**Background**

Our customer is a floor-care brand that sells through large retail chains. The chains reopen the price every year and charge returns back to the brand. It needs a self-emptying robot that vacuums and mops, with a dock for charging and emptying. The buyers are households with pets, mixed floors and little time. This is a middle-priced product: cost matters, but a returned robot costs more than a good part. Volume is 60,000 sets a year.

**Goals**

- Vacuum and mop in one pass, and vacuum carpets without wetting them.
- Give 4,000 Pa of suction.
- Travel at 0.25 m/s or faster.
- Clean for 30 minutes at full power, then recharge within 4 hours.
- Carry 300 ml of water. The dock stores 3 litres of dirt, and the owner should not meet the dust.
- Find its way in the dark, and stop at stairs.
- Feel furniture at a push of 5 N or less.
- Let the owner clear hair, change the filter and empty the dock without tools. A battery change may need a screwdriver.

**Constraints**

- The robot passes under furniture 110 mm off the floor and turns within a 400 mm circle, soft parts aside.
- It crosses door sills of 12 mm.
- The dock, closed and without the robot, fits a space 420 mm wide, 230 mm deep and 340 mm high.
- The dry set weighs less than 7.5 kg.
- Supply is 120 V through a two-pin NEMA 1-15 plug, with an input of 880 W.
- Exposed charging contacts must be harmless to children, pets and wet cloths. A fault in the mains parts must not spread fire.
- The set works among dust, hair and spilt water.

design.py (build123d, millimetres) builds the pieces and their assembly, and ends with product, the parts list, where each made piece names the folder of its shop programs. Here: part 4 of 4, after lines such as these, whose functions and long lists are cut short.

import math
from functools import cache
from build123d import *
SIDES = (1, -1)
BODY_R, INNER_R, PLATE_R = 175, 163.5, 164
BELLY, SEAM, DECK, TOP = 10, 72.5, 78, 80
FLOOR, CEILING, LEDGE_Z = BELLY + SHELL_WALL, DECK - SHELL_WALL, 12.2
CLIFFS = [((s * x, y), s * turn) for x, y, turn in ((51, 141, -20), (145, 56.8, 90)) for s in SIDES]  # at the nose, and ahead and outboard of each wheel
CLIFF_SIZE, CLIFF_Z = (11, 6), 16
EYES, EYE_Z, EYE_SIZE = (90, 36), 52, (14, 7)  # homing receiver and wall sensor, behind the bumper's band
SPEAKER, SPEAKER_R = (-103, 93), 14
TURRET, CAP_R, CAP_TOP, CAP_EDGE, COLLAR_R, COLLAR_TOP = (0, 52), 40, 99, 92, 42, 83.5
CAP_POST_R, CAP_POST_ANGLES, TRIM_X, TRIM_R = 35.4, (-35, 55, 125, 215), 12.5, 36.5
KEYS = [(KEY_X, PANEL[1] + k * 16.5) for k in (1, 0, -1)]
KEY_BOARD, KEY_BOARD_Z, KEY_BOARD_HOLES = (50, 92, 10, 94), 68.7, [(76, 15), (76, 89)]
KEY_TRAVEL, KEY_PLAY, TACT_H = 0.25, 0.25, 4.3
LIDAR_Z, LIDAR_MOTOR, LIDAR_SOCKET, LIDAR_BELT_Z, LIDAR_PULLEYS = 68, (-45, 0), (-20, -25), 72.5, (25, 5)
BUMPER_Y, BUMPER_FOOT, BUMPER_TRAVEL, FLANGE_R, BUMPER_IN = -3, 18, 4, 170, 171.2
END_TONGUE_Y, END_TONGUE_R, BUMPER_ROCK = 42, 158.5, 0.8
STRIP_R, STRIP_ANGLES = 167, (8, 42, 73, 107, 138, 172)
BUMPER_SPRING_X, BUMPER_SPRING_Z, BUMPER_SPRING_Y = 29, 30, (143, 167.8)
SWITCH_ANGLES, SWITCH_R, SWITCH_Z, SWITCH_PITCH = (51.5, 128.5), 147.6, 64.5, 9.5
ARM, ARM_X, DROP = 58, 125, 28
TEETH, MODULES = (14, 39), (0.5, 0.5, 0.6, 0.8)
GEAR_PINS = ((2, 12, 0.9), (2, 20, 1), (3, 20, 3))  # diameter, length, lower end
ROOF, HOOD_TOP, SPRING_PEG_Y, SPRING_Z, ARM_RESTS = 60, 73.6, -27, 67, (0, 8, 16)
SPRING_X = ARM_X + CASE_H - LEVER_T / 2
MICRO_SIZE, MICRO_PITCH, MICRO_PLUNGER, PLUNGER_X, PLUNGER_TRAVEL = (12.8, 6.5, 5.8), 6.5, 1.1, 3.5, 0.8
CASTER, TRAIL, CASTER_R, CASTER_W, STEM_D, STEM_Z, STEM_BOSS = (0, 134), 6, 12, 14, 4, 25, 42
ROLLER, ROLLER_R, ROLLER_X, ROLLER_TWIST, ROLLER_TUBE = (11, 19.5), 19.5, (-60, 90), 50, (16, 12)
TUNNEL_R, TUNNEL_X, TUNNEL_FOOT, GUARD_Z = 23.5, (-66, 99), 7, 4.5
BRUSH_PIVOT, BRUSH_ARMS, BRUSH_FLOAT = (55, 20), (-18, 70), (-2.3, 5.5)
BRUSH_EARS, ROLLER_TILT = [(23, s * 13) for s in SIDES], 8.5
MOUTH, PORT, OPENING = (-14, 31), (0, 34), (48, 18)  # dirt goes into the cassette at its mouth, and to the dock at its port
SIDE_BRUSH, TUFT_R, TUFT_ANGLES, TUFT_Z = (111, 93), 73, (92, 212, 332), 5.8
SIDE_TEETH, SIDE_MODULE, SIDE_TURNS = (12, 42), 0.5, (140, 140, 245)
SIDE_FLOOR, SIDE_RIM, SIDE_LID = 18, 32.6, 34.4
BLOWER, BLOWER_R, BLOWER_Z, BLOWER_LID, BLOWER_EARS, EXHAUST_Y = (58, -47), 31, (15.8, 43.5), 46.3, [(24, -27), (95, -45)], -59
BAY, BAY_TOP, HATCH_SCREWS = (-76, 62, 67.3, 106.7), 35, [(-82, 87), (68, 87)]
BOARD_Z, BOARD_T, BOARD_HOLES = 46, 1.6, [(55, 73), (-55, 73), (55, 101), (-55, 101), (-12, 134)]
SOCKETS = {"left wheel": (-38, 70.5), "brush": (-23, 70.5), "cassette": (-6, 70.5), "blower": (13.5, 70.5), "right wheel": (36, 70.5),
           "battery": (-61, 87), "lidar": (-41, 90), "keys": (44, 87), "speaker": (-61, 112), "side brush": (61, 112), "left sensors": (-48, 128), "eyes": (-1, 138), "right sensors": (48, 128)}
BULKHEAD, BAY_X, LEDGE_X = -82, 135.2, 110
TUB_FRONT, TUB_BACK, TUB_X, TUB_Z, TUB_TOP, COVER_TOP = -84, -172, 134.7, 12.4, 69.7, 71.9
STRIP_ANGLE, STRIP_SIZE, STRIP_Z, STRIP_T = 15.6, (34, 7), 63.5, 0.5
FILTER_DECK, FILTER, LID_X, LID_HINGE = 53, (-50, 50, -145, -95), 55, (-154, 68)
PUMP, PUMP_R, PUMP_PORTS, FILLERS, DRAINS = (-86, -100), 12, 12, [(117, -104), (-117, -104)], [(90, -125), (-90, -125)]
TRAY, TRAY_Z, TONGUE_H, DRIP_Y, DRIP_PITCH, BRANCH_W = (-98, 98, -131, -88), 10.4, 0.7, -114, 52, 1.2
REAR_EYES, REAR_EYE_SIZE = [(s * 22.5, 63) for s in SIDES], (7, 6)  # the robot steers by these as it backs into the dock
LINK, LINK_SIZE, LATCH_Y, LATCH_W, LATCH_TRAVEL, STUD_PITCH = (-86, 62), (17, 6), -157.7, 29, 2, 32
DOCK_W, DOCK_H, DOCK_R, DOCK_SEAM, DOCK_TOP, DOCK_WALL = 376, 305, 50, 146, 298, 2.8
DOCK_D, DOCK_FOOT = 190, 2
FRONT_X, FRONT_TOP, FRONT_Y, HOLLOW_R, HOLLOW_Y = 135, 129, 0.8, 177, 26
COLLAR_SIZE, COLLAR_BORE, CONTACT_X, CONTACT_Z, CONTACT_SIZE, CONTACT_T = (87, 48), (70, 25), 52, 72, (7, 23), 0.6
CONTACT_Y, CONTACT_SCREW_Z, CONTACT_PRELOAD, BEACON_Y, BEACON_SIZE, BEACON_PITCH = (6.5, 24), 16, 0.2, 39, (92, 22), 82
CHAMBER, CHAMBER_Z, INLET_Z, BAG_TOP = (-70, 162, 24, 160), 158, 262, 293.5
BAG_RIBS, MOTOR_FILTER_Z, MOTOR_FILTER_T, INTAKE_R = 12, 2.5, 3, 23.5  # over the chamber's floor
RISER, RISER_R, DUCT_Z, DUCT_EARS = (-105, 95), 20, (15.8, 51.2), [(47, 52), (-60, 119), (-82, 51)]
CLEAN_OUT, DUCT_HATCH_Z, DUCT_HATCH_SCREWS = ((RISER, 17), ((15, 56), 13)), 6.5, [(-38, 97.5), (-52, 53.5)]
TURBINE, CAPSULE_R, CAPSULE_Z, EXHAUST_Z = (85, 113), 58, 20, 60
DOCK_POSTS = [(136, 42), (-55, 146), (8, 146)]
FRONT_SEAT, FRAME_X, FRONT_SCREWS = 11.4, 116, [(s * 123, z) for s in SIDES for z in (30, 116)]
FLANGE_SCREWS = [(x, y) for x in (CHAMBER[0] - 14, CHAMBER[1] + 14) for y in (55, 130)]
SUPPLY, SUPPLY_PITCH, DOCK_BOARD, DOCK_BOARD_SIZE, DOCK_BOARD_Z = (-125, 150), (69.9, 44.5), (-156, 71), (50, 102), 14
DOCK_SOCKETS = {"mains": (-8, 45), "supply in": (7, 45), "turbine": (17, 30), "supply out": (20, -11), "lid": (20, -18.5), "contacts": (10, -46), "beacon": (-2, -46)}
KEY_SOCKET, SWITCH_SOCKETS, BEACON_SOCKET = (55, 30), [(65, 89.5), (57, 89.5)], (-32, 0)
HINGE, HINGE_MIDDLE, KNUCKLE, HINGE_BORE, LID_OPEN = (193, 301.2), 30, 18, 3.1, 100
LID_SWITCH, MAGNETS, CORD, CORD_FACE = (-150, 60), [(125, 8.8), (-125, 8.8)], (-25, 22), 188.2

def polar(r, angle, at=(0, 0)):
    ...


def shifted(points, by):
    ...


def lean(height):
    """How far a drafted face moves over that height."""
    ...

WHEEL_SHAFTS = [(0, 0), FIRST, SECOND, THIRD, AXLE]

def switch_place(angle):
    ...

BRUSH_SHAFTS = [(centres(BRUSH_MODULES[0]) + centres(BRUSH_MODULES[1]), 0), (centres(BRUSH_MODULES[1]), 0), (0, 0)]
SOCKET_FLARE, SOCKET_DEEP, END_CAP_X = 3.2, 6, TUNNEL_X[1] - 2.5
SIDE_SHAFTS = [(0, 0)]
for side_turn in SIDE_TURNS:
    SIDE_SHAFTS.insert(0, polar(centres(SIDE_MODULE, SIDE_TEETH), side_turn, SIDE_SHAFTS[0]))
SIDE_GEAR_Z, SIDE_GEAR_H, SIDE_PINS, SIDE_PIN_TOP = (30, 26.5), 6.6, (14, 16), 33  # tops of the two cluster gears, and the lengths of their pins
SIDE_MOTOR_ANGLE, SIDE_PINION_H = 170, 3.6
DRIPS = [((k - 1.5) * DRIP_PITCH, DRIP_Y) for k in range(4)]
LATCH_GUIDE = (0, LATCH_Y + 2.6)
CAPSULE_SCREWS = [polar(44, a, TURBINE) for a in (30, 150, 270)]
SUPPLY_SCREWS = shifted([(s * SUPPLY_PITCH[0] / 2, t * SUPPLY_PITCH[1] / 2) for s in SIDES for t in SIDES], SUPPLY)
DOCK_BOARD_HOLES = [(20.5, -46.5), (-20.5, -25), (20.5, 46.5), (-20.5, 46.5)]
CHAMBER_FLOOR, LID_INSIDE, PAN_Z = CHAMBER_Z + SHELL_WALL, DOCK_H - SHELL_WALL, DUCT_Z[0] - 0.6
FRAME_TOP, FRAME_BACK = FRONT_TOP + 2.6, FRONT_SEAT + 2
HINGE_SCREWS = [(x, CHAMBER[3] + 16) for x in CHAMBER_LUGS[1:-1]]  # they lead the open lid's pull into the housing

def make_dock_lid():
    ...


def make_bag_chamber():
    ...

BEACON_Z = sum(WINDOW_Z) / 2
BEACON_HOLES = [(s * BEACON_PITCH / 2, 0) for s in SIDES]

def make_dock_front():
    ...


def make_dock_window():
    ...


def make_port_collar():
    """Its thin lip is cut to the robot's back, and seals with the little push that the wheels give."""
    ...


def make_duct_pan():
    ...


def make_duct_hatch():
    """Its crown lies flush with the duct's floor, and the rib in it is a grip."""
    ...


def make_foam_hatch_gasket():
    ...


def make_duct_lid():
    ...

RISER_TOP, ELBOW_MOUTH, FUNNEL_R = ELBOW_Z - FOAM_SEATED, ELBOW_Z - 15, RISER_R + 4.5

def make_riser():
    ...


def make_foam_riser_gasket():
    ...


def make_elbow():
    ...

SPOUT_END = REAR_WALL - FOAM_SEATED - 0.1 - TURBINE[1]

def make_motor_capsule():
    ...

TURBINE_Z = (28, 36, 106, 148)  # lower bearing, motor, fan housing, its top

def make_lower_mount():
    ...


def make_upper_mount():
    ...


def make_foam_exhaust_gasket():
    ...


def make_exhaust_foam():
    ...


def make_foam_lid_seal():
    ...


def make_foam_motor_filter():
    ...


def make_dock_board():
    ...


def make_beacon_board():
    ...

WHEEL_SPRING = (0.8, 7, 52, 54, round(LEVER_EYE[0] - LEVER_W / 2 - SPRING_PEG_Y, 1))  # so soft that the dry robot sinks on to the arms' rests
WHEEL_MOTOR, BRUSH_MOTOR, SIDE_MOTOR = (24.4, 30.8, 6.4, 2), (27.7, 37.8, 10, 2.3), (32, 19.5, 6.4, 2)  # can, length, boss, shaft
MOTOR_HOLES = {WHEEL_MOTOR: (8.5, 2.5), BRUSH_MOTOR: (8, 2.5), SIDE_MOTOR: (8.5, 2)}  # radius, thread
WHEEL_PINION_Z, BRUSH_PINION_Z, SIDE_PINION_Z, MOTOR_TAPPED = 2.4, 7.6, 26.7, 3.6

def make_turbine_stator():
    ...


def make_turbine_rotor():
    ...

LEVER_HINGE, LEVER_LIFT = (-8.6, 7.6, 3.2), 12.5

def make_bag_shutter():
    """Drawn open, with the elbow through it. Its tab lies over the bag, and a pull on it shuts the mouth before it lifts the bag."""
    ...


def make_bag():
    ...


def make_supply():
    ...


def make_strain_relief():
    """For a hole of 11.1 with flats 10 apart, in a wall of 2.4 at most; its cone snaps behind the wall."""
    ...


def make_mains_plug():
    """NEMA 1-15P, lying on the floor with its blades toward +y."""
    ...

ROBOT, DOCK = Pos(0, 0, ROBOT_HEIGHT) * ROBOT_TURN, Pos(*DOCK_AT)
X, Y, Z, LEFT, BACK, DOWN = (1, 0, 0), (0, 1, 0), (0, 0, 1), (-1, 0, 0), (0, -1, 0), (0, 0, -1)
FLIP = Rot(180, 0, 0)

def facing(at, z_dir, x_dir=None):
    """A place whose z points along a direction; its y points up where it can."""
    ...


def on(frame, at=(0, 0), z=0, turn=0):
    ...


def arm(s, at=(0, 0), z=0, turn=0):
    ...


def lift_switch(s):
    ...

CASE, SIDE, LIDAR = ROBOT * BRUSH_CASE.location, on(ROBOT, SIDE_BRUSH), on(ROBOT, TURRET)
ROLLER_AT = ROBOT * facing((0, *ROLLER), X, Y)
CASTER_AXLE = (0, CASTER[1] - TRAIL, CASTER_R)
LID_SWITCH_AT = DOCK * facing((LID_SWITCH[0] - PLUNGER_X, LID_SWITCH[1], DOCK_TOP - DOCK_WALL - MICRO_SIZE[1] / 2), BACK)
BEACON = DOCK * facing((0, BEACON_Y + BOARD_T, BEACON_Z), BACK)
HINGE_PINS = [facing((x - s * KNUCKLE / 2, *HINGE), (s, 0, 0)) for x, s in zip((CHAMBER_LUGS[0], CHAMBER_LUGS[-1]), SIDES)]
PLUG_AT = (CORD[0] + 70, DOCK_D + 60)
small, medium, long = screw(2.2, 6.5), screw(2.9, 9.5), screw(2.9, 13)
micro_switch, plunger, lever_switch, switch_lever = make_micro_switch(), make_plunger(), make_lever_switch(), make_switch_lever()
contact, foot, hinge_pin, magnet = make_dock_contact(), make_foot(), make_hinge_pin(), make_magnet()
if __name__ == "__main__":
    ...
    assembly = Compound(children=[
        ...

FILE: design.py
        *[on(DOCK, at, DOCK_SEAM - 2.2) * FLIP * long for at in DOCK_POSTS],  # Dock post screw
        DOCK * make_bag_chamber(),  # Bag chamber-1
        *[on(DOCK, at, DOCK_TOP + 2) * medium for at in FLANGE_SCREWS + HINGE_SCREWS],  # Flange screw
        DOCK * make_dock_lid(),  # Dock lid-1
        *[DOCK * place * hinge_pin for place in HINGE_PINS],  # Hinge pin
        *[on(DOCK, at, DOCK_TOP + 0.2) * magnet for at in MAGNETS],  # Lid magnet
        *[on(DOCK, at, DOCK_TOP - 3) * magnet for at in MAGNETS],  # Housing magnet
        on(DOCK, z=DOCK_TOP + 2) * make_foam_lid_seal(),  # Foam lid seal-1
        LID_SWITCH_AT * micro_switch,  # Lid switch-1
        LID_SWITCH_AT * plunger,  # Lid switch plunger-1
        DOCK * make_bag(),  # Dust bag-1
        DOCK * make_bag_shutter(),  # Bag shutter-1
        on(DOCK, TURBINE, CHAMBER_FLOOR + MOTOR_FILTER_Z) * make_foam_motor_filter(),  # Foam motor filter-1
        DOCK * make_dock_front(),  # Dock front-1
        *[DOCK * facing((x, FRAME_BACK + lean(FRAME_TOP - z + 2.5), z), Y) * medium for x, z in FRONT_SCREWS],  # Front screw
        DOCK * facing((0, HOLLOW_Y + 2, BEACON_Z - 0.25), BACK) * make_dock_window(),  # Dock window-1
        DOCK * make_port_collar(),  # Port collar-1
        *[on(DOCK, (s * CONTACT_X, 0)) * contact for s in SIDES],  # Dock contact
        *[DOCK * facing((s * CONTACT_X, CONTACT_Y[1] + 2 + CONTACT_T, CONTACT_SCREW_Z), Y) * small for s in SIDES],  # Contact screw
        BEACON * make_beacon_board(),  # Beacon board-1
        *[on(BEACON, at) * FLIP * small for at in BEACON_HOLES],  # Beacon screw
        DOCK * make_duct_pan(),  # Duct pan-1
        DOCK * make_duct_hatch(),  # Duct hatch-1
        on(DOCK, z=DUCT_HATCH_Z) * make_foam_hatch_gasket(),  # Foam hatch gasket-1
        *[on(DOCK, at, DUCT_HATCH_Z - 2) * FLIP * medium for at in DUCT_HATCH_SCREWS],  # Duct hatch screw
        DOCK * make_duct_lid(),  # Duct lid-1
        *[on(DOCK, at, DUCT_Z[1] + 2) * long for at in DUCT_EARS],  # Duct screw
        on(DOCK, RISER, DUCT_Z[1] + 2) * make_riser(),  # Riser-1
        on(DOCK, RISER, RISER_TOP) * make_foam_riser_gasket(),  # Foam riser gasket-1
        on(DOCK, RISER) * make_elbow(),  # Elbow-1
        on(DOCK, TURBINE) * make_motor_capsule(),  # Motor capsule-1
        *[on(DOCK, at, CAPSULE_Z + 2.2) * medium for at in CAPSULE_SCREWS],  # Capsule screw
        on(DOCK, TURBINE) * make_lower_mount(),  # Lower mount-1
        on(DOCK, TURBINE) * make_upper_mount(),  # Upper mount-1
        on(DOCK, TURBINE) * make_turbine_stator(),  # Turbine-1
        on(DOCK, TURBINE) * make_turbine_rotor(),  # Turbine rotor-1
        DOCK * facing((TURBINE[0], TURBINE[1] + SPOUT_END, EXHAUST_Z), BACK) * make_exhaust_foam(),  # Exhaust foam-1
        DOCK * facing((TURBINE[0], TURBINE[1] + SPOUT_END, EXHAUST_Z), Y) * make_foam_exhaust_gasket(),  # Foam exhaust gasket-1
        on(DOCK, SUPPLY, DOCK_BOARD_Z) * make_supply(),  # Power supply-1
        on(DOCK, DOCK_BOARD, DOCK_BOARD_Z) * make_dock_board(),  # Dock board-1
        *[on(DOCK, at, DOCK_BOARD_Z + BOARD_T) * medium for at in SUPPLY_SCREWS + shifted(DOCK_BOARD_HOLES, DOCK_BOARD)],  # Dock board screw
        DOCK * facing((CORD[0], CORD_FACE, CORD[1]), Y) * make_strain_relief(),  # Strain relief-1
        on(DOCK, PLUG_AT, turn=-90) * make_mains_plug(),  # Mains plug-1
    ])

    def made(name, material, finish, folder=None, **words):
        return {name: {"folder": folder or name.lower().replace(" ", "_"), "material": material, "finish": finish, **words}}

    def all_made(names, material, finish):
        return {name: entry for each in names.split(", ") for name, entry in made(each, material, finish).items()}

    def standard(names, what):
        return {name: {"bought": what} for name in names.split(", ")}

    def unit(what, *parts, **words):
        """A bought unit, as (name, material, finish, grams) for each of its parts."""
        pieces = {name: {"bought": what, "material": material, "finish": finish, "grams": grams} for name, material, finish, grams in parts}
        pieces[parts[0][0]] |= words
        return pieces

    def tapped(motor):
        r, d = MOTOR_HOLES[motor]
        return [{"male": False, "d": d, "pitch": {2: 0.4, 2.5: 0.45}[d], "from": [s * r, 0, 0], "to": [s * r, 0, -MOTOR_TAPPED]} for s in SIDES]

    def ones(names, number=1):
        return [f"{name}-{number}" for name in names.split(", ")]

    def copies(name, count, first=1):
        return [f"{name}-{k}" for k in range(first, first + count)]

    def point(frame, *at):
        return [round(v, 3) for v in (frame * Pos(*at)).position]

    def way(frame, direction):
        return [round(v, 6) for v in (frame * Pos(*direction)).position - frame.position]

    def hinge(name, base, place, axis=Z, **words):
        return {"name": name, "type": "hinge", "on": base, "moves": name, "at": point(place, 0, 0, 0), "axis": way(place, axis), **words}

    def slide(name, base, place, axis, travel, **words):
        return {"name": name, "type": "slide", "on": base, "moves": name, "at": point(place, 0, 0, 0), "axis": way(place, axis), "range": [0, travel], **words}

    def train(joints, gears, teeth):
        """Couples from the output joint back to the motor; gears are named in the same order."""
        return [{"follows": fast, "drive": slow, "ratio": -teeth[1] / teeth[0], "between": [small_gear, large_gear]}
                for slow, fast, large_gear, small_gear in zip(joints, joints[1:], gears, gears[1:])]

    def put(names, direction=Z, travel=60, frame=ROBOT, **words):
        return {"put": ones(names) if isinstance(names, str) else names, "from": way(frame, direction), "travel": travel, **words}

    def led(copy, *moves, frame=ROBOT):
        """A copy that goes in by several straight moves, given from its place outward."""
        return {"put": [copy], "path": [way(frame, move) for move in moves]}

    def group(name, *steps):
        first = steps[0] if isinstance(steps[0], list) else ones(steps[0])
        return {"group": name, "steps": [{"put": first}, *steps[1:]]}

    def cable(d, frame, *stations, finish="black rubber"):
        """Stations are (x, y, z) on the first body, or (body, x, y, z)."""
        spots = [s[-3:] for s in stations]
        ahead = [Vector(b) - Vector(a) for a, b in zip(spots[:1] + spots, spots[1:] + spots[-1:])]
        return {"d": d, "finish": finish, "through": [[s[0] if len(s) > 3 else "frame", point(frame, *s[-3:]), way(frame, tuple(v.normalized()))] for s, v in zip(stations, ahead)]}

    MATT, GLOSS, DOCK_GREY, GREY, WHITE = "#28282a plastic", "#101012 plastic", "#202021 plastic", "#4a4a4e plastic", "white plastic"
    HANDS = [("right", 1, 1), ("left", -1, 2)]  # name, side, copy
    KEY_NAMES = ["Front key", "Middle key", "Rear key"]

    pieces = {
        **all_made("Chassis, Top shell, Bumper, Bumper strip, Battery hatch, Turret cap, Panel bezel, Cassette tub, Cassette cover, Filter deck, Filter lid, Water tray, Mop plate", "ABS", MATT),
        **all_made("Wheel housing right, Wheel housing left, Wheel hub, Brush frame, Brush gear case, Brush gear cover, Blower cover, Blower hood, Pivot cap, Side brush hub", "ABS", MATT),
        **all_made("Front key, Middle key, Rear key, Brush guard, Drive plug, Idle plug, End cap, Roller tube", "ABS", GREY),
        **all_made("Top plate, Bumper band, Dock window", "PC", GLOSS), **made("Light pipe", "PC", WHITE), **made("Turret trim", "ABS", "chrome"),
        **all_made("Arm case right, Arm case left, Arm cover right, Arm cover left", "PA6-GF30", MATT), **all_made("Side gear case, Side gear lid", "PA6", MATT),
        **all_made("Wheel pinion, Second gear, Axle gear, Brush pinion, Roller gear, Side pinion, Side shaft gear", "acetal (POM)", WHITE),
        **all_made("First gear, Third gear, Brush gear, Caster roller", "PA6", WHITE), **all_made("Caster fork, Latch", "acetal (POM)", MATT),
        **made("Upper side gear", "PA6", WHITE, "side_gear"), **made("Lower side gear", "PA6", WHITE, "side_gear"),
        **all_made("Axle, Caster stem", "cold-heading steel C10C", "nickel"), **all_made("Wheel spring, Bumper spring, Latch spring", "spring steel", "steel"),
        **all_made("Tyre, Roller sleeve", "TPE", MATT), **made("Port collar", "rubber EPDM", "#303032 plastic"), **made("Fill plug", "silicone", MATT),
        **made("Inlet flap", "silicone", MATT, "flap"), **made("Emptying flap", "silicone", MATT, "flap"), **all_made("Bellows, Floor blade, Lower mount, Upper mount", "rubber EPDM", "black rubber"),
        **all_made("Blower foam ring, Foam gasket, Foam inlet gasket, Foam filter gasket, Foam well gasket, Foam riser gasket, Foam muffler, Foam lid seal, Foam motor filter, Exhaust foam", "foam", GREY),
        **all_made("Foam hatch gasket, Foam exhaust gasket", "foam", GREY), **made("Mop cloth", "felt", "grey felt"),
        **made("Charging strip", "brass C260", "nickel", set=True), **made("Dock contact", "phosphor bronze", "nickel", flexible=True),
        **all_made("Dock base, Dock housing, Dock lid, Dock front, Bag chamber, Duct pan, Duct hatch, Duct lid, Riser, Elbow", "ABS V0", DOCK_GREY), **made("Motor capsule", "PP V0", DOCK_GREY),
        **all_made("Main board, Key board, Dock board, Beacon board", "FR4", "green plastic"),
        **standard("Key board screw, Strip screw, Arm screw, Brush cover screw, Brush case screw, Contact screw, Beacon screw", "TAPPING 2.2x6.5"),
        **standard("Main board screw, Hatch screw, Lidar screw, Housing screw, Pivot screw, Side case screw, Blower screw, Flange screw, Front screw, Duct hatch screw, Capsule screw, Dock board screw", "TAPPING 2.9x9.5"),
        **standard("Shell screw, Cap screw, Dock post screw, Duct screw", "TAPPING 2.9x13"), **standard("Switch screw", "TAPPING 2.2x13"),
        **standard("Wheel motor screw, Brush motor screw", "ISO7045 M2.5x5"), **standard("Side motor screw", "ISO7045 M2x4"),  # with a locking patch
        **standard("Brush gear pin", "ISO2338 3x16"), **unit("steel pin 3 x 16, knurled over half its length", ("Pivot pin", "steel", "zinc steel", 0.9)),
        **unit("steel pin 3 x 100, knurled at one end", ("Hinge pin", "steel", "zinc steel", 5.6)), **standard("Lid magnet, Housing magnet", "MAGNET 6x3"),
        **unit("steel pin 2.5 x 20, knurled at one end", ("Caster pin", "steel", "zinc steel", 0.8)), **unit("steel pin 4 x 12, knurled over half its length", ("Idle pin", "steel", "steel", 1.2)),
        **{f"{name} pin": {"bought": f"ISO2338 {d}x{length}"} for name, (d, length, _) in zip(("First", "Second", "Third"), GEAR_PINS)},
        **{f"{name} side pin": {"bought": f"ISO2338 2x{length}"} for name, length in zip(("Upper", "Lower"), SIDE_PINS)},
        **standard("Caster clip", "DIN6799 3.2"), **standard("Roller bearing outer ring, Roller bearing inner ring", "BEARING 6800"), **standard("Foot", "FOOT 12x2"),
        **unit("sintered bronze bush 6 x 10 x 6", ("Inner bush", "sintered bronze", "bronze", 2), ("Outer bush", "sintered bronze", "bronze", 2)),
        **unit("sintered bronze bush 4 x 8 x 4", ("Idle bush", "sintered bronze", "bronze", 1)),
        **unit("brushed DC motor 370, 14.4 V, 5000 rpm, 5 W, knurled shaft, with 8-pole Hall encoder", ("Wheel motor", "steel", "zinc steel", 53), ("Wheel motor shaft", "steel", "steel", 1.1),
               ("Encoder board", "FR4", "green plastic", 2), ("Encoder magnet", "ferrite", "black plastic", 2), threads=tapped(WHEEL_MOTOR)),
        **unit("brushed DC motor RS-385, 14.4 V, 9500 rpm, 15 W, knurled shaft", ("Brush motor", "steel", "zinc steel", 74), ("Brush motor shaft", "steel", "steel", 1.6), threads=tapped(BRUSH_MOTOR)),
        **unit("brushed DC motor RF-500, 14.4 V, 5600 rpm, 2 W, knurled shaft", ("Side motor", "steel", "zinc steel", 44), ("Side motor shaft", "steel", "steel", 0.7), threads=tapped(SIDE_MOTOR)),
        **unit("brushless blower motor 14.4 V 45 W 5000 Pa, 32000 rpm, with driver and speed signal", ("Blower", "PBT", "black plastic", 88), ("Blower impeller", "PBT", GREY, 17)),
        **unit("triangulation lidar 360 degrees, 5 V 2 W, with motor and belt", ("Lidar base", "ABS", "black plastic", 48), ("Lidar head", "ABS", GLOSS, 62),
               ("Lidar motor", "steel", "zinc steel", 20), ("Lidar pulley", "acetal", WHITE, 2)),
        **unit("round drive belt 1.5 mm, 190 long", ("Lidar belt", "rubber", "black rubber", 0.5), flexible=True),
        **unit("lithium-ion pack 4 x 18650, 14.4 V 3200 mAh, with protection board and thermistor", ("Battery", "lithium-ion cells", "blue plastic", 210)),
        **unit("infrared cliff sensor 3.3 V", ("Cliff sensor", "PC", GLOSS, 2)), **unit("infrared wall sensor 3.3 V", ("Wall sensor", "PC", GLOSS, 2)),
        **unit("infrared homing receiver 38 kHz 3.3 V", ("Homing receiver", "PC", GLOSS, 2)), **unit("infrared docking receiver 38 kHz 5 V", ("Rear receiver", "PC", GLOSS, 0.8)),
        **unit("loudspeaker 28 mm, 8 ohm, 1 W", ("Loudspeaker", "steel", "zinc steel", 6)),
        **unit("lever microswitch 20 x 10, 5 A", ("Bumper switch", "PBT", "black plastic", 1.6), ("Bumper switch lever", "stainless steel 301", "stainless steel", 0.15)),
        **unit("ultra-miniature microswitch 13 x 6, 1 A", ("Lift switch", "PBT", "black plastic", 0.5), ("Lift switch plunger", "acetal", "red plastic", 0.02),
               ("Lid switch", "PBT", "black plastic", 0.5), ("Lid switch plunger", "acetal", "red plastic", 0.02)),
        **unit("SMD key switch 6 x 6, 4.3 high, 1.6 N", ("Key switch", "PA", "black plastic", 0.2), ("Key switch button", "PA", "black plastic", 0.05)),
        **unit("spring-pin connector, 6 poles, 2 A", ("Pump connector", "PA", "black plastic", 1)), **unit("contact pad block, 6 poles, 2 A", ("Pump connector pad", "PA", "black plastic", 1)),
        **unit("peristaltic water pump 5 V 1 W, 20 ml/min", ("Water pump", "ABS", WHITE, 32)), **unit("pleated H11 filter 100 x 50 x 8 in a plastic frame", ("Filter", "paper", WHITE, 17)),
        **unit("nylon bristle strip, tufted", ("Bristle row", "nylon bristles", GREY, 3), flexible=True), **unit("nylon bristle tuft", ("Bristle tuft", "nylon bristles", MATT, 0.5), flexible=True),
        **unit("hook and loop tape 16 mm", ("Hook and loop tape", "nylon fabric", GREY, 1.5)), **unit("fleece dust bag 3.5 L with card collar and slide shutter", ("Dust bag", "fabric", WHITE, 36), ("Bag shutter", "paper", GREY, 3)),
        **unit("vacuum cleaner motor 120 V 850 W, double insulated, with thermal cut-out", ("Turbine", "steel", "zinc steel", 620), ("Turbine rotor", "aluminium", "aluminium", 230)),
        **unit("open frame power supply 120 V to 24 V, 1.25 A, 30 W", ("Power supply", "FR4", "green plastic", 68)),
        **unit("strain relief bushing, hole 11.1 x 10, round cord 6", ("Strain relief", "PA6", "black plastic", 1.2)),
        **unit("moulded plug NEMA 1-15P on 1.8 m of SVT 18/2 cord, 10 A", ("Mains plug", "PVC", "black plastic", 80)),
    }

    bodies = {
        "frame": ["Chassis-1"],
        "caster": ones("Caster fork, Caster stem, Caster clip, Caster pin"), "caster roller": ["Caster roller-1"],
        "bumper": ones("Bumper, Bumper band, Bumper strip") + copies("Strip screw", len(STRIP_ANGLES)),
        "brush frame": ones("Brush frame, Brush guard, Floor blade, Brush gear case, Brush gear cover, Brush motor, Brush gear pin, Roller bearing outer ring, Idle bush, End cap")
        + copies("Pivot pin", 2) + copies("Brush cover screw", 3) + copies("Brush case screw", 2) + copies("Brush motor screw", 2),
        "roller": ones("Roller gear, Roller bearing inner ring, Roller tube, Roller sleeve, Drive plug, Idle plug, Idle pin") + copies("Bristle row", 2),
        "brush gear": ["Brush gear-1"], "brush rotor": ones("Brush motor shaft, Brush pinion"),
        "side brush": ones("Side shaft gear, Side brush hub") + copies("Bristle tuft", 3), "lower side gear": ["Lower side gear-1"], "upper side gear": ["Upper side gear-1"],
        "side rotor": ones("Side motor shaft, Side pinion"), "lidar": ["Lidar head-1"], "lidar rotor": ["Lidar pulley-1"], "blower": ["Blower impeller-1"],
        **{name.lower(): [f"{name}-1", f"Key switch button-{n}"] for n, name in enumerate(KEY_NAMES, 1)},
        "cassette": ones("Cassette tub, Filter deck, Cassette cover, Latch spring, Inlet flap, Emptying flap, Water pump, Pump connector pad, Water tray, Mop plate, Mop cloth")
        + copies("Rear receiver", 2) + copies("Fill plug", 2) + copies("Charging strip", 2) + copies("Hook and loop tape", 2),
        "latch": ["Latch-1"], "filter lid": ones("Filter lid, Foam well gasket, Filter, Foam filter gasket"), "dock lid": ["Dock lid-1", *copies("Lid magnet", 2)], "lid plunger": ["Lid switch plunger-1"], "turbine": ["Turbine rotor-1"],
    }
    joints = [
        hinge("caster", "frame", on(ROBOT, CASTER, STEM_BOSS - 6), holds_by="load"), hinge("caster roller", "caster", ROBOT * facing(CASTER_AXLE, LEFT)),
        slide("bumper", "frame", on(ROBOT, (0, INNER_R), SEAM), BACK, BUMPER_TRAVEL)
        | {"type": "turn-slide", "about": way(ROBOT, Z), "range": {"slide": [0, BUMPER_TRAVEL], "turn": [-BUMPER_ROCK, BUMPER_ROCK]}, "after": {"bumper.slide": BUMPER_TRAVEL / 2}},
        hinge("brush frame", "frame", ROBOT * facing((26, *BRUSH_PIVOT), X), range=list(BRUSH_FLOAT), holds_by="load"),
        hinge("roller", "brush frame", ROLLER_AT), hinge("brush gear", "brush frame", on(CASE, BRUSH_SHAFTS[1], 7), DOWN), hinge("brush rotor", "brush frame", on(CASE, BRUSH_SHAFTS[0]), DOWN),
        *[hinge(name, "frame", on(SIDE, at, z)) for name, at, z in zip(("side rotor", "upper side gear", "lower side gear", "side brush"), SIDE_SHAFTS, (SIDE_LID, *SIDE_GEAR_Z, SIDE_FLOOR))],
        hinge("lidar", "frame", on(LIDAR, z=LIDAR_Z)), hinge("lidar rotor", "frame", on(LIDAR, LIDAR_MOTOR, LIDAR_Z)), hinge("blower", "frame", on(ROBOT, BLOWER, BLOWER_Z[0] + 5)),
        *[slide(name.lower(), "frame", on(ROBOT, KEYS[n], TOP), DOWN, KEY_TRAVEL, holds_by=ones("Key switch, Key switch button", n + 1)) for n, name in enumerate(KEY_NAMES)],
        slide("cassette", "frame", on(ROBOT, (0, TUB_FRONT), TUB_Z), BACK, 100, comes_out=True, after={"latch": LATCH_TRAVEL}, holds_by=ones("Latch, Top shell"), lifted=True),
        slide("latch", "cassette", on(ROBOT, LATCH_GUIDE, TUB_TOP), DOWN, LATCH_TRAVEL),
        hinge("filter lid", "cassette", ROBOT * facing((0, *LID_HINGE), X), range=[0, 90], after={"latch": LATCH_TRAVEL, "cassette": 100}, lifted=True),
        hinge("dock lid", "frame", DOCK * facing((HINGE_MIDDLE, *HINGE), LEFT), range=[0, LID_OPEN], holds_by="hand"),  # two pairs of magnets hold it shut against its seal
        slide("lid plunger", "frame", on(LID_SWITCH_AT, (PLUNGER_X, 3)), Y, PLUNGER_TRAVEL), hinge("turbine", "frame", on(DOCK, TURBINE, TURBINE_Z[2])),
    ]
    # The gear pins lie captive between case and cover, and need no join.
    joins = [
        *[["Top shell-1", name, "glue"] for name in ones("Top plate, Panel bezel, Light pipe")], ["Turret trim-1", "Turret cap-1", "glue"], ["Bumper band-1", "Bumper-1", "glue"],
        *[[name, "Key board-1", "solder"] for name in copies("Key switch", 3)],
        *[[name, "Chassis-1", "glue"] for name in copies("Cliff sensor", 4) + ones("Homing receiver, Wall sensor, Loudspeaker, Pump connector")],  # hot melt
        ["Caster stem-1", "Caster fork-1", "press"], ["Caster pin-1", "Caster fork-1", "press"], ["Caster clip-1", "Caster stem-1", "snap"],
        *[[name, "Brush frame-1", "press"] for name in copies("Pivot pin", 2)], ["Brush guard-1", "Brush frame-1", "snap"], ["Floor blade-1", "Brush guard-1", "glue"], ["Bellows-1", "Chassis-1", "glue"],
        ["Roller bearing outer ring-1", "Brush gear case-1", "press"], ["Roller bearing inner ring-1", "Roller gear-1", "press"],  # the frame's end wall keeps the bearing in
        ["Brush pinion-1", "Brush motor shaft-1", "press"], ["Roller sleeve-1", "Roller tube-1", "overmould"],
        *[[name, "Roller sleeve-1", "glue"] for name in copies("Bristle row", 2)],
        ["Drive plug-1", "Roller tube-1", "glue"], ["Idle plug-1", "Roller tube-1", "glue"], ["Idle pin-1", "Idle plug-1", "press"], ["Idle bush-1", "End cap-1", "press"],
        ["Side pinion-1", "Side motor shaft-1", "press"], ["Side brush hub-1", "Side shaft gear-1", "snap"], *[[name, "Side brush hub-1", "glue"] for name in copies("Bristle tuft", 3)],
        *[[name, "Blower-1", "glue"] for name in copies("Blower foam ring", 2)], ["Blower hood-1", "Blower cover-1", "glue"],
        *[[name, "Chassis-1", "glue"] for name in copies("Foam gasket", 2) + ones("Foam inlet gasket, Foam muffler")],
        *[[name, "Cassette tub-1", "weld"] for name in ones("Cassette cover, Water tray")], ["Mop plate-1", "Water tray-1", "snap"],
        *[[name, "Cassette tub-1", "glue"] for name in ones("Filter deck, Water pump, Pump connector pad") + copies("Rear receiver", 2)],
        ["Foam filter gasket-1", "Filter-1", "glue"], ["Filter-1", "Filter lid-1", "press"], ["Foam well gasket-1", "Filter lid-1", "glue"],
        *[[name, "Cassette tub-1", "snap"] for name in ones("Inlet flap, Emptying flap")], *[[name, "Cassette cover-1", "snap"] for name in copies("Fill plug", 2)],
        *[[name, "Cassette tub-1", "stake"] for name in copies("Charging strip", 2)], *[[name, "Mop plate-1", "glue"] for name in copies("Hook and loop tape", 2)],
        *[[name, "Mop cloth-1", "sew"] for name in copies("Hook and loop tape", 2)],  # only the tape's loop half is sewn on, and the cloth peels off to be washed
        *[[name, "Dock base-1", "glue"] for name in copies("Foot", 4)], ["Strain relief-1", "Dock base-1", "snap"],
        ["Exhaust foam-1", "Motor capsule-1", "press"], ["Foam exhaust gasket-1", "Dock base-1", "glue"], ["Foam hatch gasket-1", "Duct hatch-1", "glue"],
        *[[name, "Bag chamber-1", "press"] for name in copies("Hinge pin", 2) + ["Foam motor filter-1"]], ["Foam lid seal-1", "Bag chamber-1", "glue"],
        *[[name, "Dock lid-1", "glue"] for name in copies("Lid magnet", 2)], *[[name, "Dock housing-1", "glue"] for name in copies("Housing magnet", 2) + ["Lid switch-1"]],
        ["Dust bag-1", "Elbow-1", "press"], ["Dock window-1", "Dock front-1", "glue"], ["Port collar-1", "Dock front-1", "glue"],
        *[[*ones(pair), "glue"] for pair in ("Duct pan, Dock front", "Duct pan, Dock base", "Duct lid, Duct pan", "Riser, Duct lid", "Foam riser gasket, Riser", "Elbow, Bag chamber")],  # airtight
        ["Lower mount-1", "Motor capsule-1", "press"], ["Turbine-1", "Lower mount-1", "press"], ["Upper mount-1", "Turbine-1", "press"],
    ]
    stops = [
        *[{"joint": "bumper.slide", "at": at, "between": ones("Bumper, Chassis")} for at in (0, BUMPER_TRAVEL)],
        *[{"joint": "brush frame", "at": at, "between": ones(pair)} for at, pair in zip(BRUSH_FLOAT, ("Brush guard, Chassis", "Brush frame, Chassis"))],
        {"joint": "latch", "at": 0, "between": ones("Latch, Cassette cover")}, {"joint": "latch", "at": LATCH_TRAVEL, "between": ones("Latch, Cassette tub")},
        {"joint": "filter lid", "at": 0, "between": ones("Filter lid, Cassette tub")}, *[{"joint": "dock lid", "at": at, "between": ones("Dock lid, Dock housing")} for at in (0, LID_OPEN)],
    ]
    couples = [
        *train(("roller", "brush gear", "brush rotor"), ones("Roller gear, Brush gear, Brush pinion"), TEETH),
        *train(("side brush", "lower side gear", "upper side gear", "side rotor"), ones("Side shaft gear, Lower side gear, Upper side gear, Side pinion"), SIDE_TEETH),
        {"follows": "lidar rotor", "drive": "lidar", "between": ones("Lidar pulley, Lidar head"), "belt": "Lidar belt-1"},
    ]
    followers = [{"joint": "lid plunger", "between": ones("Lid switch plunger, Dock lid"), "toward": 1}]
    springs = [{"copy": "Latch spring-1", "from": ["cassette", point(ROBOT, *LATCH_GUIDE, FILTER_DECK + 1.8)], "to": ["latch", point(ROBOT, *LATCH_GUIDE, TUB_TOP - 3)]}]
    drives = [
        {"joint": "roller", "by": ones("Brush motor, Brush motor shaft"), "rated": 0.05, "peak": 0.3, "speed": 7300},  # it turns as the wheels do, and sweeps back on to the floor blade
        {"joint": "side brush", "by": ones("Side motor, Side motor shaft"), "rated": 0.04, "peak": 0.2, "speed": 780},
        {"joint": "lidar", "by": ones("Lidar motor, Lidar pulley"), "rated": 0.004, "peak": 0.015, "speed": 1800},
        {"joint": "blower", "by": ones("Blower, Blower impeller"), "rated": 0.01, "peak": 0.03, "speed": 192000},
        {"joint": "turbine", "by": ones("Turbine, Turbine rotor"), "rated": 0.2, "peak": 0.5, "speed": 180000},
    ]
    wheel_modules = []

    for hand, s, n in HANDS:
        case, cover, housing = (f"{name} {hand}-1" for name in ("Arm case", "Arm cover", "Wheel housing"))
        swing, *shafts = (f"{hand} {name}" for name in ("arm", "wheel", "third gear", "second gear", "first gear", "rotor"))
        gears = ones("Axle gear, Third gear, Second gear, First gear, Wheel pinion", n)
        cover_screws, motor_screws, pins = copies("Arm screw", 3, 3 * n - 2), copies("Wheel motor screw", 2, 2 * n - 1), ones("First pin, Second pin, Third pin", n)
        forward, outward, inward = (0, 0, -s), (s, 0, 0), (-s, 0, 0)
        bodies |= {swing: [case, cover, *cover_screws, *motor_screws, *pins, *ones("Wheel motor, Encoder board, Inner bush, Outer bush", n)],
                   shafts[0]: ones("Axle, Axle gear, Wheel hub, Tyre", n), **{shaft: [gear] for shaft, gear in zip(shafts[1:4], gears[1:4])},
                   shafts[4]: ones("Wheel motor shaft, Encoder magnet, Wheel pinion", n), f"{hand} plunger": [f"Lift switch plunger-{n}"], f"{hand} bumper lever": [f"Bumper switch lever-{n}"]}
        joints += [hinge(swing, "frame", arm(s), forward, range=[0, DROP]), *[hinge(shaft, swing, arm(s, at, 6), forward) for shaft, at in zip(shafts, WHEEL_SHAFTS[::-1])],
                   slide(f"{hand} plunger", "frame", on(lift_switch(s), (PLUNGER_X, 3)), Y, PLUNGER_TRAVEL),
                   hinge(f"{hand} bumper lever", "frame", ROBOT * switch_place(SWITCH_ANGLES[n - 1]) * Pos(LEVER_HINGE), DOWN, range=[0, 10.5])]
        joins += [*[[name, case, "press"] for name in ones("Inner bush, Outer bush", n)], *[[name, f"Axle-{n}", "press"] for name in ones("Axle gear, Wheel hub", n)],
                  [*ones("Tyre, Wheel hub", n), "overmould"], [*ones("Wheel pinion, Wheel motor shaft", n), "press"], [f"Lift switch-{n}", housing, "glue"]]
        stops += [{"joint": swing, "at": at, "between": [case, housing]} for at in (0, DROP)]
        couples += train(shafts, gears, TEETH)
        followers += [{"joint": f"{hand} plunger", "between": [f"Lift switch plunger-{n}", case], "toward": 1},
                      {"joint": f"{hand} bumper lever", "between": [f"Bumper switch lever-{n}", "Bumper-1"], "toward": -1}]
        springs += [{"copy": f"Wheel spring-{n}", "from": ["frame", point(ROBOT, s * SPRING_X, SPRING_PEG_Y, SPRING_Z)], "to": [swing, point(ROBOT, s * SPRING_X, SPRING_PEG_Y + WHEEL_SPRING[4], SPRING_Z)]},
                    {"copy": f"Bumper spring-{n}", **{end: [body, point(ROBOT, s * BUMPER_SPRING_X, y, BUMPER_SPRING_Z)] for end, body, y in zip(("from", "to"), ("frame", "bumper"), BUMPER_SPRING_Y)}}]
        drives.insert(n - 1, {"joint": shafts[0], "by": ones("Wheel motor, Wheel motor shaft", n), "rated": 0.16, "peak": 0.6, "speed": 490})
        wheel_modules += [
            group(f"{hand} axle", [f"Axle-{n}"], put([gears[0]], inward, 45)), group(f"{hand} tyre", [f"Wheel hub-{n}"], {"put": [f"Tyre-{n}"], "in_place": "poured"}),  # injected over the hub
            group(f"{hand} wheel module", [case], put([f"Inner bush-{n}"], inward), put([f"Outer bush-{n}", *pins], outward),
                  put(ones("Wheel motor, Wheel motor shaft, Encoder board, Encoder magnet", n), inward), put(motor_screws, outward),
                  *[put([gear], outward) for gear in gears[:0:-1]], put([f"@{hand} axle"], outward), put([f"@{hand} tyre"], inward),  # while an anvil can back the axle's head
                  put([cover], outward), put(cover_screws, outward),
                  put([housing], (0, *polar(1, 90 + DROP / 2)), 80, turn={"at": point(arm(s), 0, 0, 0), "axis": way(ROBOT, X), "angle": DROP / 2}),
                  put(ones("Lift switch, Lift switch plunger", n)), put([f"Wheel spring-{n}"], outward)),
            put([f"@{hand} wheel module"], Z, 120), put(copies("Housing screw", 3, 3 * n - 2)),
        ]

    order = [
        {"put": ["Chassis-1"]},
        group("caster", "Caster fork", put("Caster stem", DOWN), put("Caster roller", DOWN), put("Caster pin", X)), put(["@caster"], DOWN), put("Caster clip", LEFT, 8),
        put(copies("Cliff sensor", 4) + ["Loudspeaker-1"], Z, 80), put("Pump connector", Y, 15),
        *wheel_modules,
        # the sleeve is injected over its tube
        group("roller", "Roller tube", {"put": ["Roller sleeve-1"], "in_place": "poured"}, put("Bristle row", Z), put(["Bristle row-2"], DOWN), put("Drive plug", LEFT), put("Idle plug", X), put("Idle pin", X),
              put("Idle bush", X), put("End cap", X)),
        group("brush drive", "Brush gear case", put("Roller bearing outer ring, Roller bearing inner ring", X), put("Brush motor, Brush motor shaft", X), put(copies("Brush motor screw", 2) + ["Brush gear pin-1"], LEFT),
              put("Roller gear", LEFT), put("Brush pinion", LEFT)),
        group("brush module", "Brush frame", put(["@brush drive"], LEFT), put(copies("Brush case screw", 2), LEFT), put("Brush gear", LEFT), put("Brush gear cover", LEFT),
              put(copies("Brush cover screw", 3), LEFT), put("Pivot pin", LEFT, 14), put(["Pivot pin-2"], X, 14)),
        put(["@brush module"], Z, 90), put(copies("Pivot cap", 2)), put(copies("Pivot screw", 2)), put("Bellows", BACK, 170), put("Foam inlet gasket", BACK, 110),
        # the roller goes in from below as its user puts it back: square end first, then swung up
        led("@roller", (SOCKET_DEEP, 0, -SOCKET_DEEP * math.tan(math.radians(ROLLER_TILT))), (0, 0, -50))
        | {"turn": {"at": point(ROBOT, TUNNEL_X[0] - SOCKET_FLARE - 0.7, *ROLLER), "axis": way(ROBOT, Y), "angle": ROLLER_TILT}},
        group("brush guard", "Brush guard", put("Floor blade", DOWN)), put(["@brush guard"], DOWN),
        group("side motor", "Side gear lid", put("Side motor, Side motor shaft"), put(copies("Side motor screw", 2) + ["Side pinion-1"], DOWN)),
        group("side drive", "Side gear case", put("Upper side pin, Lower side pin"), put("Side shaft gear"), put("Lower side gear"), put("Upper side gear"), put(["@side motor"])),
        put(["@side drive"], Z, 80), put(copies("Side case screw", 3)),
        led("Homing receiver-1", (0, -4, 0), (0, 0, 40)), put("Wall sensor", Z, 40),
        put("Blower foam ring, Foam muffler", Z, 80), put("Blower, Blower impeller", Z, 80), put(["Blower foam ring-2"]), put("Blower cover"), put(copies("Blower screw", 2)), put(copies("Foam gasket", 2)), put("Blower hood"),
        put("Main board"), put(copies("Main board screw", 5)),
        group("bumper", "Bumper", put("Bumper band", Y, 190)), put(copies("Bumper spring", 2), Y, 40), put(["@bumper"], Z, 90), put("Bumper strip", DOWN), put(copies("Strip screw", 6), DOWN),
        group("filter", "Filter", put("Foam filter gasket", DOWN)), group("filter lid", "Filter lid", put("Foam well gasket", DOWN), put(["@filter"], DOWN)),
        group("cassette", "Cassette tub", put("Inlet flap", BACK, 10), put("Emptying flap", BACK), put("Water pump", Z, 80),
              put("Water tray", DOWN), put("Mop plate", DOWN), put(copies("Hook and loop tape", 2), DOWN), put("Mop cloth", DOWN),
              put("Filter deck"), led("Pump connector pad-1", (0, -4, 0), (0, 0, 30)), *[put([f"Charging strip-{n}"], (*polar(1, s * STRIP_ANGLE - 90), 0)) for _, s, n in HANDS],
              *[led(name, (0, 3, 0), (0, 0, 30)) for name in copies("Rear receiver", 2)], put("Latch spring"), put("Latch"), put(["@filter lid"]), put("Cassette cover"), put(copies("Fill plug", 2))),
        put(["@cassette"], BACK, 110),
        group("key board", "Key board", *[put(ones("Key switch, Key switch button", n)) for n in (1, 2, 3)]),
        group("lidar", "Lidar base, Lidar head, Lidar motor, Lidar pulley", {"put": ["Lidar belt-1"], "in_place": "wound"}),  # the belt is stretched over its pulleys
        group("top", "Top shell", put("Light pipe", DOWN), put("Panel bezel"), put("Top plate"), put("Turret cap"), put("Turret trim"), put(copies("Cap screw", len(CAP_POST_ANGLES)), DOWN), put(", ".join(KEY_NAMES), DOWN),
              put(["@key board"], DOWN), put(copies("Key board screw", 2), DOWN), put(["@lidar"], DOWN), put(copies("Lidar screw", 4), DOWN),
              *[put(ones("Bumper switch, Bumper switch lever", n), DOWN) for n in (1, 2)], put(copies("Switch screw", 4), DOWN)),
        put(["@top"]), put(copies("Shell screw", 6), DOWN, 80), put("Battery", DOWN), put("Battery hatch", DOWN), put(copies("Hatch screw", 2), DOWN),
        group("side brush", "Side brush hub", *[put([f"Bristle tuft-{n}"], (*polar(1, a), 0), 20) for n, a in enumerate(TUFT_ANGLES, 1)]), put(["@side brush"], DOWN, 15),
        group("dock front", "Dock front", put("Dock window, Port collar", BACK, 40, DOCK), put(copies("Dock contact", 2) + ["Beacon board-1"], Y, 40, DOCK), put(copies("Contact screw", 2) + copies("Beacon screw", 2), Y, 30, DOCK)),
        group("dock lid", "Dock lid", put(copies("Lid magnet", 2), DOWN, 20, DOCK)),
        group("dock top", "Dock housing", put(copies("Housing magnet", 2), Z, 10, DOCK), put("Bag chamber", Z, 170, DOCK), put(copies("Flange screw", 8) + ones("Foam motor filter"), Z, 150, DOCK), put("Foam lid seal", Z, 30, DOCK),
              put("Lid switch, Lid switch plunger", DOWN, 160, DOCK), put("Dust bag, Bag shutter", Z, 150, DOCK), led("Elbow-1", (-16, 0, 0), (0, 0, -150), frame=DOCK),
              put(["@dock lid"], Z, 40, DOCK), put("Hinge pin", LEFT, 105, DOCK), put(["Hinge pin-2"], X, 105, DOCK)),
        group("capsule", "Motor capsule", put("Exhaust foam", Y, 20, DOCK)), group("duct hatch", "Duct hatch", put("Foam hatch gasket", Z, 20, DOCK)),
        group("dock", "Dock base", put(copies("Foot", 4), DOWN, 10, DOCK), put(["@dock front"], BACK, 60, DOCK), put(copies("Front screw", 4), Y, 15, DOCK),
              put("Foam exhaust gasket", BACK, 30, DOCK), put("Dock board", Z, 140, DOCK), put(copies("Dock board screw", 4, 5), Z, 140, DOCK),
              led("Duct pan-1", (0, 8.5, 0), (0, 0, 40), (0, 4, 0), (0, 0, 100), frame=DOCK), led("Duct lid-1", (0, 0, 2), (0, 12, 0), (0, 0, 110), frame=DOCK), put(copies("Duct screw", 3), Z, 30, DOCK),
              put("Riser, Power supply", Z, 140, DOCK), led("@capsule", (0, -1.5, 0), (0, 0, 140), frame=DOCK), put(copies("Capsule screw", 3) + copies("Dock board screw", 4), Z, 140, DOCK),
              put("Lower mount", Z, 140, DOCK), put("Turbine, Turbine rotor", Z, 130, DOCK), put("Upper mount, Foam riser gasket", Z, 30, DOCK), put("Strain relief", Y, 20, DOCK),
              put(["@dock top"], Z, 120, DOCK), put(copies("Dock post screw", 3), DOWN, 160, DOCK), put(["@duct hatch"], DOWN, 30, DOCK), put(copies("Duct hatch screw", 2), DOWN, 20, DOCK)),
        put(["@dock"], Y, 150, DOCK), put("Mains plug", Z, 30, DOCK),
    ]

    def from_main(socket, d, *stations):
        return cable(d, ROBOT, (*SOCKETS[socket], BOARD_Z + BOARD_T + 6), *stations)

    def from_dock(socket, d, *stations):
        return cable(d, DOCK, (*shifted([DOCK_SOCKETS[socket]], DOCK_BOARD)[0], DOCK_BOARD_Z + BOARD_T + 7), *stations)

    def in_cassette(d, *stations):
        return cable(d, ROBOT, *[("cassette", *at) for at in ((LINK[0], TUB_FRONT - 5.2, LINK[1]), *stations)])

    def to_rear(d, z, *stations):
        """Out of the pump's pocket, and along the clean air's well to the cassette's back."""
        return in_cassette(d, (-83, -94.5, 63), (-76, -96.5, 63), (-64, -96.5, 63), (-58.5, -97.6, 63), (-55.2, -103, 62.5), (-54.8, -114, z), (-54.8, -142, z), *stations)

    # Rails. 14.4 V, 7 A fused, from the battery through a main switch (a P-channel MOSFET) that the start key or the dock closes and the processor holds:
    # two DRV8871 bridges for the wheels (1.2 A peak each), MOSFETs for the roller (3 A) and the side brush (0.5 A), and the blower's own driver (3.1 A),
    # roller and blower on doubled pins. 5 V, 2 A from a buck converter that the battery or the dock feeds, so that a flat robot wakes to be charged: lidar,
    # pump, rear receivers and loudspeaker. 3.3 V, 0.8 A from a regulator: processor, radio, gyroscope, encoders, keys, and the cliff, wall, homing, bumper
    # and lift sensors on processor inputs. The start key and the lift switches stop the drives; a watchdog reset leaves all drives off and opens the main switch.
    # Dock: 120 V through a 10 A fuse to the supply and, by a 16 A relay that the lid switch interlocks and a soft-starting triac, to the turbine (7 A).
    # 24 V, 1.25 A: to the contacts only while the robot's resistor lies across them, and through the cassette's strips to the robot's MAX1873 charger
    # (16.8 V, 1.05 A). 5 V, 0.1 A from a buck converter for the dock's controller and beacon.
    # The 1.4 and 1.6 cables to the contacts and strips are single wires; all others are twisted pairs or bundles, with both poles.
    # The leads to lidar, keys and lid switch have loops, so that they are plugged before top shell and dock housing go on.
    side_tag = tuple((on(Pos(*SIDE_BRUSH), SIDE_SHAFTS[0], SIDE_LID, SIDE_MOTOR_ANGLE) * FLIP * Pos(0, SIDE_MOTOR[0] / 2 - 3, -SIDE_MOTOR[1] - 3.5)).position)
    right_tag, left_tag = (tuple((switch_place(a) * Pos(0.8, -9.3, 3.2)).position) for a in SWITCH_ANGLES)
    right_plug, left_plug = ((x, y + 2, KEY_BOARD_Z + 1.8) for x, y in SWITCH_SOCKETS)
    cables = [
        from_main("battery", 3.2, (-64, 87, 62), (-72.5, 87, 66), (-80, 87, 59.5), (-79, 87, 48), (-71, 87, 38.5), (-61, 87, 33.6), (-48, 87, 33), (-30, 87, 33), (BAY[1] - 14, 87, 33)),
        from_main("brush", 2.4, (-22, 66, 58), (-23, 60, 52), (-25, 58, 43), ("brush frame", -29.7, 58.1, 38)),
        from_main("blower", 2.6, (14, 64, 58), (32, 20, 55), (55, -13, 54), (58, -18.7, BLOWER_Z[1] + 4)),
        from_main("cassette", 3, (-9, 62, 58), (-22, 20, 53), (-50, -30, 52), (-78, -56, 58), (-85, -68, 61.5), (LINK[0], BULKHEAD + 4.6, LINK[1])),
        from_main("lidar", 2.6, (-45, 86, 61), (-56, 75, 63), (-66, 54, 62), (-65, 20, 61), (-54, -8, 60), (-36, -14, 60), (-22, 1, 61), (TURRET[0] + LIDAR_SOCKET[0], TURRET[1] + LIDAR_SOCKET[1] - 2.5, LIDAR_Z - 5)),
        from_main("keys", 3, (45, 80, 60), (53, 55, 61), (66, 15, 60), (63, -9, 61), (50, -15, 64), (41, -3, 68), (40.5, 16, 70.5), (44.5, 26.5, 70.5), (KEY_SOCKET[0] - 2, KEY_SOCKET[1], KEY_BOARD_Z + 1.8)),
        cable(2.4, ROBOT, right_plug, (67, 99, 70.3), (75, 105, 68.5), right_tag),
        cable(2.4, ROBOT, left_plug, (54, 101, 70.5), (38, 107, 71), (-40, 106, 71), (-74, 97, 69), (-84, 98, 68), left_tag),
        from_main("speaker", 2.4, (-69, 112, 57), (-92, 108, 40), (-102, 99, 24), (*SPEAKER, FLOOR + 5.5)),
        from_main("side brush", 2.4, (65, 112, 60), (76, 112, 62), side_tag),
        from_main("eyes", 2.4, (-1, 142, 58), (0, 148, 56), (0, INNER_R - 9.35, EYE_Z)),
        from_main("eyes", 2.4, (4, 130, 60), (30, 104, 62), (70, 92, 62), (104, 86, 61), (117, 86, 55), (*polar(INNER_R - 9.35, EYES[1]), EYE_Z)),
        in_cassette(2.4, (-86, -94, 63.5), (-86, -99, 61.5), (*PUMP, TUB_Z + 44)),
        to_rear(1.4, 64, (-56, -153, STRIP_Z), (-59.5, -161, STRIP_Z)),
        to_rear(1.4, 56.2, (-52.8, -147.6, 56.2), (-46, -149, 56.2), (-33, -148.9, 56.2), (40, -148.9, 56.2), (54, -152, 59.5), (59.5, -161, STRIP_Z)),
        to_rear(2.4, 61.2, (-53, -148, 61.2), (-46, -149.4, 61.2), (-34, -148.9, 61.2), (-24.5, -153, 61.8), (REAR_EYES[1][0], TUB_BACK + 7, REAR_EYES[1][1])),
        to_rear(2.4, 58.6, (-53, -148, 58.6), (-46, -149.4, 58.6), (-34, -148.9, 58.6), (0, -148.9, 58.6), (10, -148.9, 58.6), (20, -153, 60.5), (REAR_EYES[0][0], TUB_BACK + 7, REAR_EYES[0][1])),
        cable(6.2, DOCK, (PLUG_AT[0] - 15, PLUG_AT[1], 7), (0, 246, 7), (CORD[0], 220, 18), (CORD[0], DOCK_D + 6, CORD[1]), (CORD[0], DOCK_D - 12, CORD[1])),
        from_dock("mains", 4, (-163, 119, 42), (-148, 138, 56), (-110, 158, 54), (-60, 165, 40), (-33, 167, 26), (CORD[0], DOCK_D - 12, CORD[1])),
        from_dock("supply in", 3, (-149, 119, 36), (-154, 133, 43), (-158, 147, 36), (SUPPLY[0] - 33, SUPPLY[1], DOCK_BOARD_Z + 11)),
        from_dock("supply out", 2.4, (-138, 63, 42), (-142, 90, 60), (-130, 128, 64), (-100, 146, 50), (SUPPLY[0] + 33, SUPPLY[1], DOCK_BOARD_Z + 11)),
        from_dock("turbine", 3.6, (-138, 105, 40), (-126, 121, 52), (-95, 130, 52), (-62, 131, 40), (-25, 126, 17), (12, 117, 8), (32, 113, 7.5), (41.5, 113, 11), (45, 113, 19.5), (45, 113, 28), (45, 113, 44)),
        from_dock("contacts", 1.6, (-142, 26, 34), (-125, 28, 40), (-95, 32, 34), (-66, 33, 18), (-CONTACT_X, 27, CONTACT_SCREW_Z - 4)),
        from_dock("contacts", 1.6, (-142, 27, 38), (-90, 33, 54), (-55, 36, 62), (35, 36, 62), (58, 34, 56), (59, 33, 20), (CONTACT_X, 27, CONTACT_SCREW_Z - 4)),
        from_dock("beacon", 2.6, (-152, 28, 46), (-120, 42, 76), (-70, 54, 102), (-42, 55, BEACON_Z), (BEACON_SOCKET[0], BEACON_Y + BOARD_T + 5, BEACON_Z)),
        from_dock("lid", 2.4, (-138, 52, 70), (-144, 62, 140), (-156, 92, 160), (-164, 115, 125), (-166, 92, 96), (-162, 64, 125), (-155, 59, 200), (-153.5, 60, 270), (LID_SWITCH[0] - PLUNGER_X, LID_SWITCH[1], DOCK_TOP - DOCK_WALL - 10)),
    ]
    for hand, s, n in HANDS:
        cables += [
            from_main(f"{hand} wheel", 2.6, (s * 47, 70, 59), (s * 74, 68, 58), (s * 87, 62, 54), (f"{hand} arm", s * 89.5, 60, 45.6)),
            from_main(f"{hand} wheel", 2.4, (s * 47, 68, 61), (s * 80, 58, 62), (s * 104, 40, 64), (s * 114, 35, 63.5), (s * 118.4, 38, 62.9)),
            from_main(f"{hand} sensors", 2.4, (s * 50, 134, 60), (s * 53, 144, 56), (s * 53, 144.5, 43), (*CLIFFS[n - 1][0], CLIFF_Z + 15)),
            from_main(f"{hand} sensors", 2.4, (s * 52, 122, 60), (s * 72, 102, 62), (s * 100, 82, 63.5), (s * 127, 77, 63.5), (s * 140.5, 70, 63), (s * 145.5, 61, 55), (*CLIFFS[n + 1][0], CLIFF_Z + 15)),
        ]

    product = {
        "name": "Lidar robot vacuum and mop with emptying dock", "yearly": 60000,
        "pieces": pieces, "bodies": bodies, "joins": joins, "joints": joints, "stops": stops, "couples": couples, "followers": followers, "springs": springs,
        "bends": [["Bellows-1", "Brush frame-1"]], "drives": drives, "cables": cables, "order": order,
        "beside": copies("Foot", 4) + ["Mains plug-1"],
        "show": [
            {"move": {"front key": KEY_TRAVEL, "right arm": DROP, "left arm": DROP}, "seconds": 0.8}, {"light": True, "seconds": 0.2},
            {"move": {"front key": 0, "right wheel": 720, "left wheel": 720, "caster roller": 2800, "roller": -2160, "side brush": 720, "lidar": 1440, "blower": 3600}, "seconds": 2.4, "steady": True},
            {"move": {"bumper.slide": BUMPER_TRAVEL, "brush frame": BRUSH_FLOAT[0]}, "seconds": 0.3},
            {"move": {"bumper.slide": 0, "brush frame": 0, "right wheel": 1020, "left wheel": 420, "caster": 90, "roller": -3240, "side brush": 1080, "lidar": 2160, "blower": 5400}, "seconds": 1.2},
            {"move": {"turbine": 3600}, "seconds": 0.6}, {"move": {"dock lid": LID_OPEN}, "seconds": 1},
        ],
        "spec": {"grams": 6600, "volts": 120, "watts": 880, "flows": [  # mass estimated: 3.3 kg each for the dry robot and for the dock
            {"of": "air", "bar": 0.2, "in": point(DOCK, PORT[0], HOLLOW_Y + 4, PORT[1]), "out": point(DOCK, CHAMBER[0] + 6, RISER[1], INLET_Z), "bore": 24},
            {"of": "water", "bar": 0.01, "in": point(ROBOT, *FILLERS[0], TUB_TOP - 8), "out": point(ROBOT, *DRIPS[-1], TRAY_Z + 0.7), "bore": 1},
        ]},
    }
